Our vacuum service group connects small backing pumps to valves and chambers whose ports are one flange size larger than the hoses. We need a rigid reducer that joins a KF40 port to a KF25 line.

1. Both ends must suit ISO 2861 clamp flanges, using our existing centring rings, O-rings and clamps:

| | KF25 | KF40 |
|---|---|---|
| Flange outside | 40 mm | 55 mm |
| Recess across | 26.2 mm | 41.2 mm |
| Ring lip, 2 mm high | 26 mm | 41 mm |
| O-ring inside x cord | 28 x 5 mm | 42 x 5 mm |
| Body behind flange | 28 mm at most, plus a small root fillet | 44.5 mm at most, fillet included |

 Both rims are 3 mm thick with 15° backs. The KF40 ring's bore is 40 mm.
2. The ends share one axis within 0.2 mm.
3. Length from face to face: 45 mm at most.
4. Mass: 130 g at most, because it hangs on light valves.
5. Molecular conductance for air: at least 20 l/s, with flow either way.
6. Apart from a recess floor up to 1.5 mm wide at each end, no ledge or pocket may hold dust or condensate, whichever way up it is mounted.
7. Pressure from 10⁻⁸ mbar to 0.5 bar above atmosphere. Helium leak below 10⁻⁷ mbar l/s.
8. It carries air, nitrogen, argon, water vapour and traces of pump oil, at 0 to 150 °C, the limit of our FKM seals.
9. It must survive a dry clamp tightened to 1 N m, and a 50 N sideways hose pull acting 100 mm beyond the KF25 face, without permanent bending.
10. Edges must not cut seals or gloves.
11. Volume: 3,000 a year.

The maker is a general metalworking firm with machining, sheet work and welding, and outside suppliers for castings, forgings, plastics and surface treatment.

## Design

**What is fixed, and what is left to choose**

The standard fixes both ends. What remains open is the length, up to 45 mm, the passage between the flanges, the material and the way it is made.

The pressure loads are small. Taking each seal at its mean diameter, 33 and 47 mm, one atmosphere presses the joints together with about 87 N and 176 N. At 0.5 bar above atmosphere the joints are pushed apart with 43 N and 87 N, which the clamps hold. The clamps themselves and the hose will load the metal harder than the gas does.

**Getting from 40 mm to 24 mm without a ledge**

The KF25 end limits the flow. The body behind that flange may be 28 mm across at most. With a 2 mm wall the bore is 24 mm. For a first check I treat the whole reducer as a straight 24 mm tube, 40 mm long: 12.1 × 2.4³ / (4 + 1.33 × 2.4) = 23 l/s. That already passes 20 l/s, and any widening towards KF40 adds to it.

The simplest layout is a plain 28 mm tube with a large flange on one end. It leaves a flat ring from 24 to 40 mm at the KF40 end, 8 mm wide, which collects condensate whenever that end is on top. It fails need 6.

A cone outside with a straight 24 mm bore has the same ledge, and is heavy as well: about 23.9 cm³ of steel, or 189 g against a limit of 130 g.

So the passage is conical too. With either flange on top it drains to the lower end, lying level it has no pocket, and it removes the surplus metal.

I set the length at 40 mm. That leaves 30.7 mm between the inner ends of the two flange backs for the clamps, and stays 5 mm inside the limit.

**The wall at the two corners**

Outside, the cone runs from 42 mm at the KF40 back to 28 mm at a height of 32.5 mm above the KF40 face, a half angle of about 14°. Above that a short cylindrical neck is meant to leave room for the clamp's jaw.

The foot could be wider, since 44.5 mm is allowed. But it needs a fillet, and with R1 a 44 mm foot would have its fillet run out at about 45.1 mm. From 42 mm it ends at 43.1 mm, inside the limit.

A straight 40 mm bore under that foot would leave a wall of only 1 mm. Instead the passage starts at 40 mm, matching the ring's bore, and closes to 38 mm level with the foot. The radial wall there is 2 mm. From there the inner cone narrows to 24 mm at a height of 29.5 mm, and the last 8 mm up to the KF25 recess is straight. The wall thickens to about 2.8 mm where the inner cone ends and returns to 2 mm at the neck.

Pressure doesn't need this wall. At the foot, 0.1 MPa × 21 / 2 gives about 1.1 MPa. The wall is there to stay stiff under the cutting tool. The hose pull bends the neck with 50 N × 107.5 mm = 5.4 N m. A 28/24 mm tube has a section modulus of 992 mm³, so the stress is 5.4 MPa.

The flange root is the tighter place. Between the rounded corner of the KF25 recess and the fillet under the flange there is 2.6 mm of metal. If the whole hose moment, 5.2 N m there, bears at the very rim, it peaks at 5,200 / (π × 20²) = 4.1 N/mm. Carried 6.3 mm in to this section, at a radius of 13.7 mm, that gives 4.1 × 20 / 13.7 × 6.3 × 6 / 2.6², or about 33 MPa. The KF40 root is 2.4 mm thick and takes 7 N m, but on a wider rim; the same sum gives about 27 MPa. At worst the 2 mm neck wall beside the KF25 flange takes all of that bending: 4.1 × 20 / 13 × 7 × 6 / 2² = 66 MPa, or about 72 MPa with the 5.4 MPa above.

**Sealing faces and recesses**

Each recess is 2.5 mm deep. The ring's lip is 2 mm high, so it stops 0.5 mm short of the floor and the ring's web sets the O-ring squeeze. The R0.3 floor corner lies within that gap, so the lip doesn't ride on it. The lip has 0.2 mm of play on diameter.

Rims and recess mouths are rounded R0.4, which removes the sharp edge where gloves and seals pass. Each sealing face keeps a flat 6.1 mm wide. I call for Ra 0.8 µm, with the turning lines running round the face: a radial scratch would cross the seal.

The clamps work on the 15° backs. One millimetre of radial clamp travel closes a joint by 2 × tan 15° = 0.54 mm, so the backs matter as much as the faces. They are held to ±0.5° and Ra 1.6 µm, and the rims to ±0.1 mm. Half a degree is 0.06 mm across the large back. Flange diameters and neck may only be under size, by 0.1 mm. Recesses and bore may only be over, by the same amount.

**One piece of stainless steel**

Aluminium would weigh about 39 g, but its softer sealing faces would mark sooner in repeated opening and wiping. I choose stainless steel 304. It stands up to water vapour and 150 °C without a coating that could outgas or change a fit. Free-cutting 303 machines more easily, but I rule it out for its sulphur.

A sheet cone welded between two flanges saves bar. It also brings about 220 mm of seam, 88 mm at the neck and 132 mm at the foot, all of which must be leak-tight. Weld shrinkage would then mean finish-turning the faces and recesses anyway. A forged blank also needs turning all over, and 3,000 a year is too few to repay its dies. A casting adds the risk of porosity through a 2 mm wall.

So I turn the body from 58 mm bar. This wastes metal: 40 mm of bar weighs about 835 g and the part 114 g. In return there is no seam and no die.

**Two chuckings**

The KF40 end faces out first. From that side the passage only narrows, so one boring operation reaches all of it as far as the KF25 recess. The waist outside is 13.5 mm deep below the large rim, so it is roughed in layers with a round insert, whose holder clears the rim. A full-radius blade 2 mm wide finishes the outside. It cuts R1 at the foot and R1.2 under the small flange, neither sharper than the blade.

After parting off, soft jaws hold the KF40 rim for light cuts on the KF25 face and recess. Each face is cut together with its own recess, which keeps them square. The second recess has a position tolerance of 0.1 mm to the first one's axis.

The part is then gauged, washed, passivated, rinsed, dried, helium tested, capped and bagged. There is nothing to assemble and nothing to buy in beyond bar, passivating and packing. On site, the KF40 ring and O-ring go in first, then the reducer and its clamp, then the same at KF25.

**Check against the brief**

1. Flange interfaces: met by the drawn sizes. The KF25 root fillet runs out at 29.8 mm on the back, and below it only 2.0 mm of straight neck remains before the cone widens; the clamp's clearance at both is to be tested.
2. Common axis within 0.2 mm: toleranced at 0.1 mm, to be gauged.
3. Length: met, 40 mm.
4. Mass: met. 14.47 cm³ × 7.9 g/cm³ = 114 g.
5. Conductance: met, at least 23 l/s.
6. No ledge: met. The recess floors are 1.1 mm wide at KF25 and 0.6 mm at KF40.
7. Pressure strength: met, about 1.1 MPa against a yield of about 140 MPa at 150 °C. Base pressure and leak rate: to be tested.
8. Gases and temperature: met for those listed. Wet halogen gases would corrode 304.
9. Hose pull: by itself at most about 72 MPa, in the neck wall beside the KF25 flange, against a yield of about 140 MPa at 150 °C. It always adds to the clamp's load, so this need isn't shown yet. Clamp at 1 N m, alone and together with the hose pull: the stress in the flange roots and neck wall has to be worked out before release, then tested, cold and at 150 °C. 
10. Edges: met, R0.4 at the rims and recess mouths, R0.2 at the ends of the bore.
11. Volume: suits bar turning in lots.

The weak spot is overtightening. At 2 N m I expect the KF25 recess corner to yield locally, and greased clamp flanks, with friction of 0.1 instead of 0.3, raise the stress by about 60%. I accept this to keep the standard flange. The instruction is to tighten dry, with the fingers. The sealing faces are also exposed to dents until fitted, hence the caps.

design.py (build123d, millimetres) builds the pieces and their assembly, and ends with product, the parts list, where each made piece names the folder of its shop programs. Its other words: order: each copy with the way it comes from, and how far; yearly: how many are made in a year; spec: the ratings, loads, sizes and flows of such a product; tolerances: datums, sizes and fits that matter, by piece.

FILE: design.py
from math import radians, tan

from build123d import *


LENGTH = 40  # face to face

# ISO 2861 clamp flanges: the recess takes the centring ring, the back takes the clamp
RIM = 3
BACK_ANGLE = 15
RECESS_DEPTH = 2.5
KF25_D = 40
KF25_RECESS_D = 26.2
KF40_D = 55
KF40_RECESS_D = 41.2

# Neck and cone
NECK_D = 28
NECK_Z = 32.5  # where the cone meets the neck
FOOT_D = 42  # where the cone meets the KF40 back
WALL = 2  # radial, at the neck and the foot; the cone between them thickens to 2.8
BORE_Z = 29.5  # where the inner cone meets the straight KF25 bore
KF40_BORE_D = 40  # the inner cone flares to the centring ring's bore

# Blends
FOOT_R = 1
NECK_R = 1.2
EDGE_R = 0.4  # rims and mouths of the recesses
FLOOR_R = 0.3  # corner of each recess, below the centring ring's lip
BORE_R = 0.2  # ends of the bore

# Tolerances
BAND = 0.1  # on diameter: rims and neck may be this much under size, recesses and bore over
RIM_TOL = 0.1  # each way, on the thickness that the clamp grips
BACK_ANGLE_TOL = 0.5  # degrees each way
BACK_RA = 1.6

BACK_SLOPE = tan(radians(BACK_ANGLE))
FOOT_Z = RIM + (KF40_D - FOOT_D) / 2 * BACK_SLOPE
NECK_TOP_Z = LENGTH - RIM - (KF25_D - NECK_D) / 2 * BACK_SLOPE
KF25_BORE_D = NECK_D - 2 * WALL

# Corners of the wall, from the KF40 face up: diameter, height, fillet radius
OUTSIDE = [
    (KF40_D, 0, EDGE_R),
    (KF40_D, RIM, EDGE_R),
    (FOOT_D, FOOT_Z, FOOT_R),
    (NECK_D, NECK_Z, 0),
    (NECK_D, NECK_TOP_Z, NECK_R),
    (KF25_D, LENGTH - RIM, EDGE_R),
    (KF25_D, LENGTH, EDGE_R),
]
KF40_RECESS = [
    (KF40_RECESS_D, 0, EDGE_R),
    (KF40_RECESS_D, RECESS_DEPTH, FLOOR_R),
    (KF40_BORE_D, RECESS_DEPTH, BORE_R),
]
INNER_CONE = [
    (FOOT_D - 2 * WALL, FOOT_Z, 0),
    (KF25_BORE_D, BORE_Z, 0),
]
KF25_RECESS = [
    (KF25_BORE_D, LENGTH - RECESS_DEPTH, BORE_R),
    (KF25_RECESS_D, LENGTH - RECESS_DEPTH, FLOOR_R),
    (KF25_RECESS_D, LENGTH, EDGE_R),
]


def make_reducer_body():
    corners = OUTSIDE + (KF40_RECESS + INNER_CONE + KF25_RECESS)[::-1]
    with BuildPart() as body:
        with BuildSketch(Plane.XZ) as wall:
            Polygon(*[(d / 2, z) for d, z, _ in corners], align=None)
            for d, z, radius in corners:
                if radius:
                    fillet(wall.vertices().sort_by_distance((d / 2, z))[0], radius)
        revolve(axis=Axis.Z)
    return body.part


if __name__ == "__main__":
    assembly = Compound(children=[
        Location((0, 0, 0)) * make_reducer_body(),  # Reducer body-1
    ])

BODY = "Reducer body-1"
CELSIUS = [0, 150]  # with FKM seals
OVERPRESSURE = 0.5  # bar
ON_KF40_FACE = [(KF40_D + KF40_RECESS_D) / 4, 0, 0]
ON_KF25_FACE = [(KF25_D + KF25_RECESS_D) / 4, 0, LENGTH]
ON_KF40_BACK = [(KF40_D + FOOT_D) / 4, 0, (RIM + FOOT_Z) / 2]
ON_KF25_BACK = [(KF25_D + NECK_D) / 4, 0, (LENGTH - RIM + NECK_TOP_Z) / 2]
ON_KF40_RECESS = [KF40_RECESS_D / 2, 0, RECESS_DEPTH / 2]
ON_KF25_RECESS = [KF25_RECESS_D / 2, 0, LENGTH - RECESS_DEPTH / 2]
CLAMP_BACK = {  # limits, measured from the flange's own sealing face
    "angle": [BACK_ANGLE - BACK_ANGLE_TOL, BACK_ANGLE + BACK_ANGLE_TOL],
    "rim_thickness": [RIM - RIM_TOL, RIM + RIM_TOL],
    "ra": BACK_RA,
}

product = {
    "name": "KF25 to KF40 conical vacuum reducer",
    "yearly": 3000,
    "pieces": {  # centring rings, O-rings and clamps are sold apart
        "Reducer body": {"folder": "reducer_body", "material": "stainless steel 304", "finish": "stainless steel"},
    },
    "order": [{"put": [BODY]}],
    "tolerances": {
        "Reducer body": {
            "general": "ISO 2768-mK",
            "datums": [ON_KF40_FACE, ON_KF40_RECESS],
            "features": [
                {"at": ON_KF40_FACE, "place": 0.05, "ra": 0.8},
                {"at": ON_KF25_FACE, "place": 0.1, "ra": 0.8},
                {"at": ON_KF40_RECESS, "size": [0, BAND], "ra": 1.6},
                {"at": ON_KF25_RECESS, "size": [0, BAND], "position": 0.1, "ra": 1.6},
                {"at": [KF40_D / 2, 0, RIM / 2], "size": [-BAND, 0]},
                {"at": [KF25_D / 2, 0, LENGTH - RIM / 2], "size": [-BAND, 0]},
                {"at": [NECK_D / 2, 0, (NECK_Z + NECK_TOP_Z) / 2], "size": [-BAND, 0]},
                {"at": [KF25_BORE_D / 2, 0, NECK_Z], "size": [0, BAND], "ra": 1.6},
            ],
            "tapers": [
                {"at": ON_KF40_BACK, "from": ON_KF40_FACE, **CLAMP_BACK},
                {"at": ON_KF25_BACK, "from": ON_KF25_FACE, **CLAMP_BACK},
            ],
        },
    },
    "spec": {
        "size": [KF40_D, KF40_D, LENGTH],
        "grams": 114,
        "mates": [
            [BODY, "KF40 flange", [0, 0, 0], [0, 0, -1]],
            [BODY, "KF25 flange", [0, 0, LENGTH], [0, 0, 1]],
        ],
        "vacuum": [BODY],
        "wetted": [BODY],
        "meets": ["air", "N2", "Ar", "water vapour"],
        "mbar": 1e-8,  # lowest pressure, with FKM seals
        "bar": OVERPRESSURE,
        "bake_c": CELSIUS[1],
        "range_c": CELSIUS,
        "celsius": CELSIUS,
        "flows": [{"of": "air", "bar": OVERPRESSURE, "in": [0, 0, 1], "out": [0, 0, LENGTH - 1], "bore": KF25_BORE_D}],
    },
}
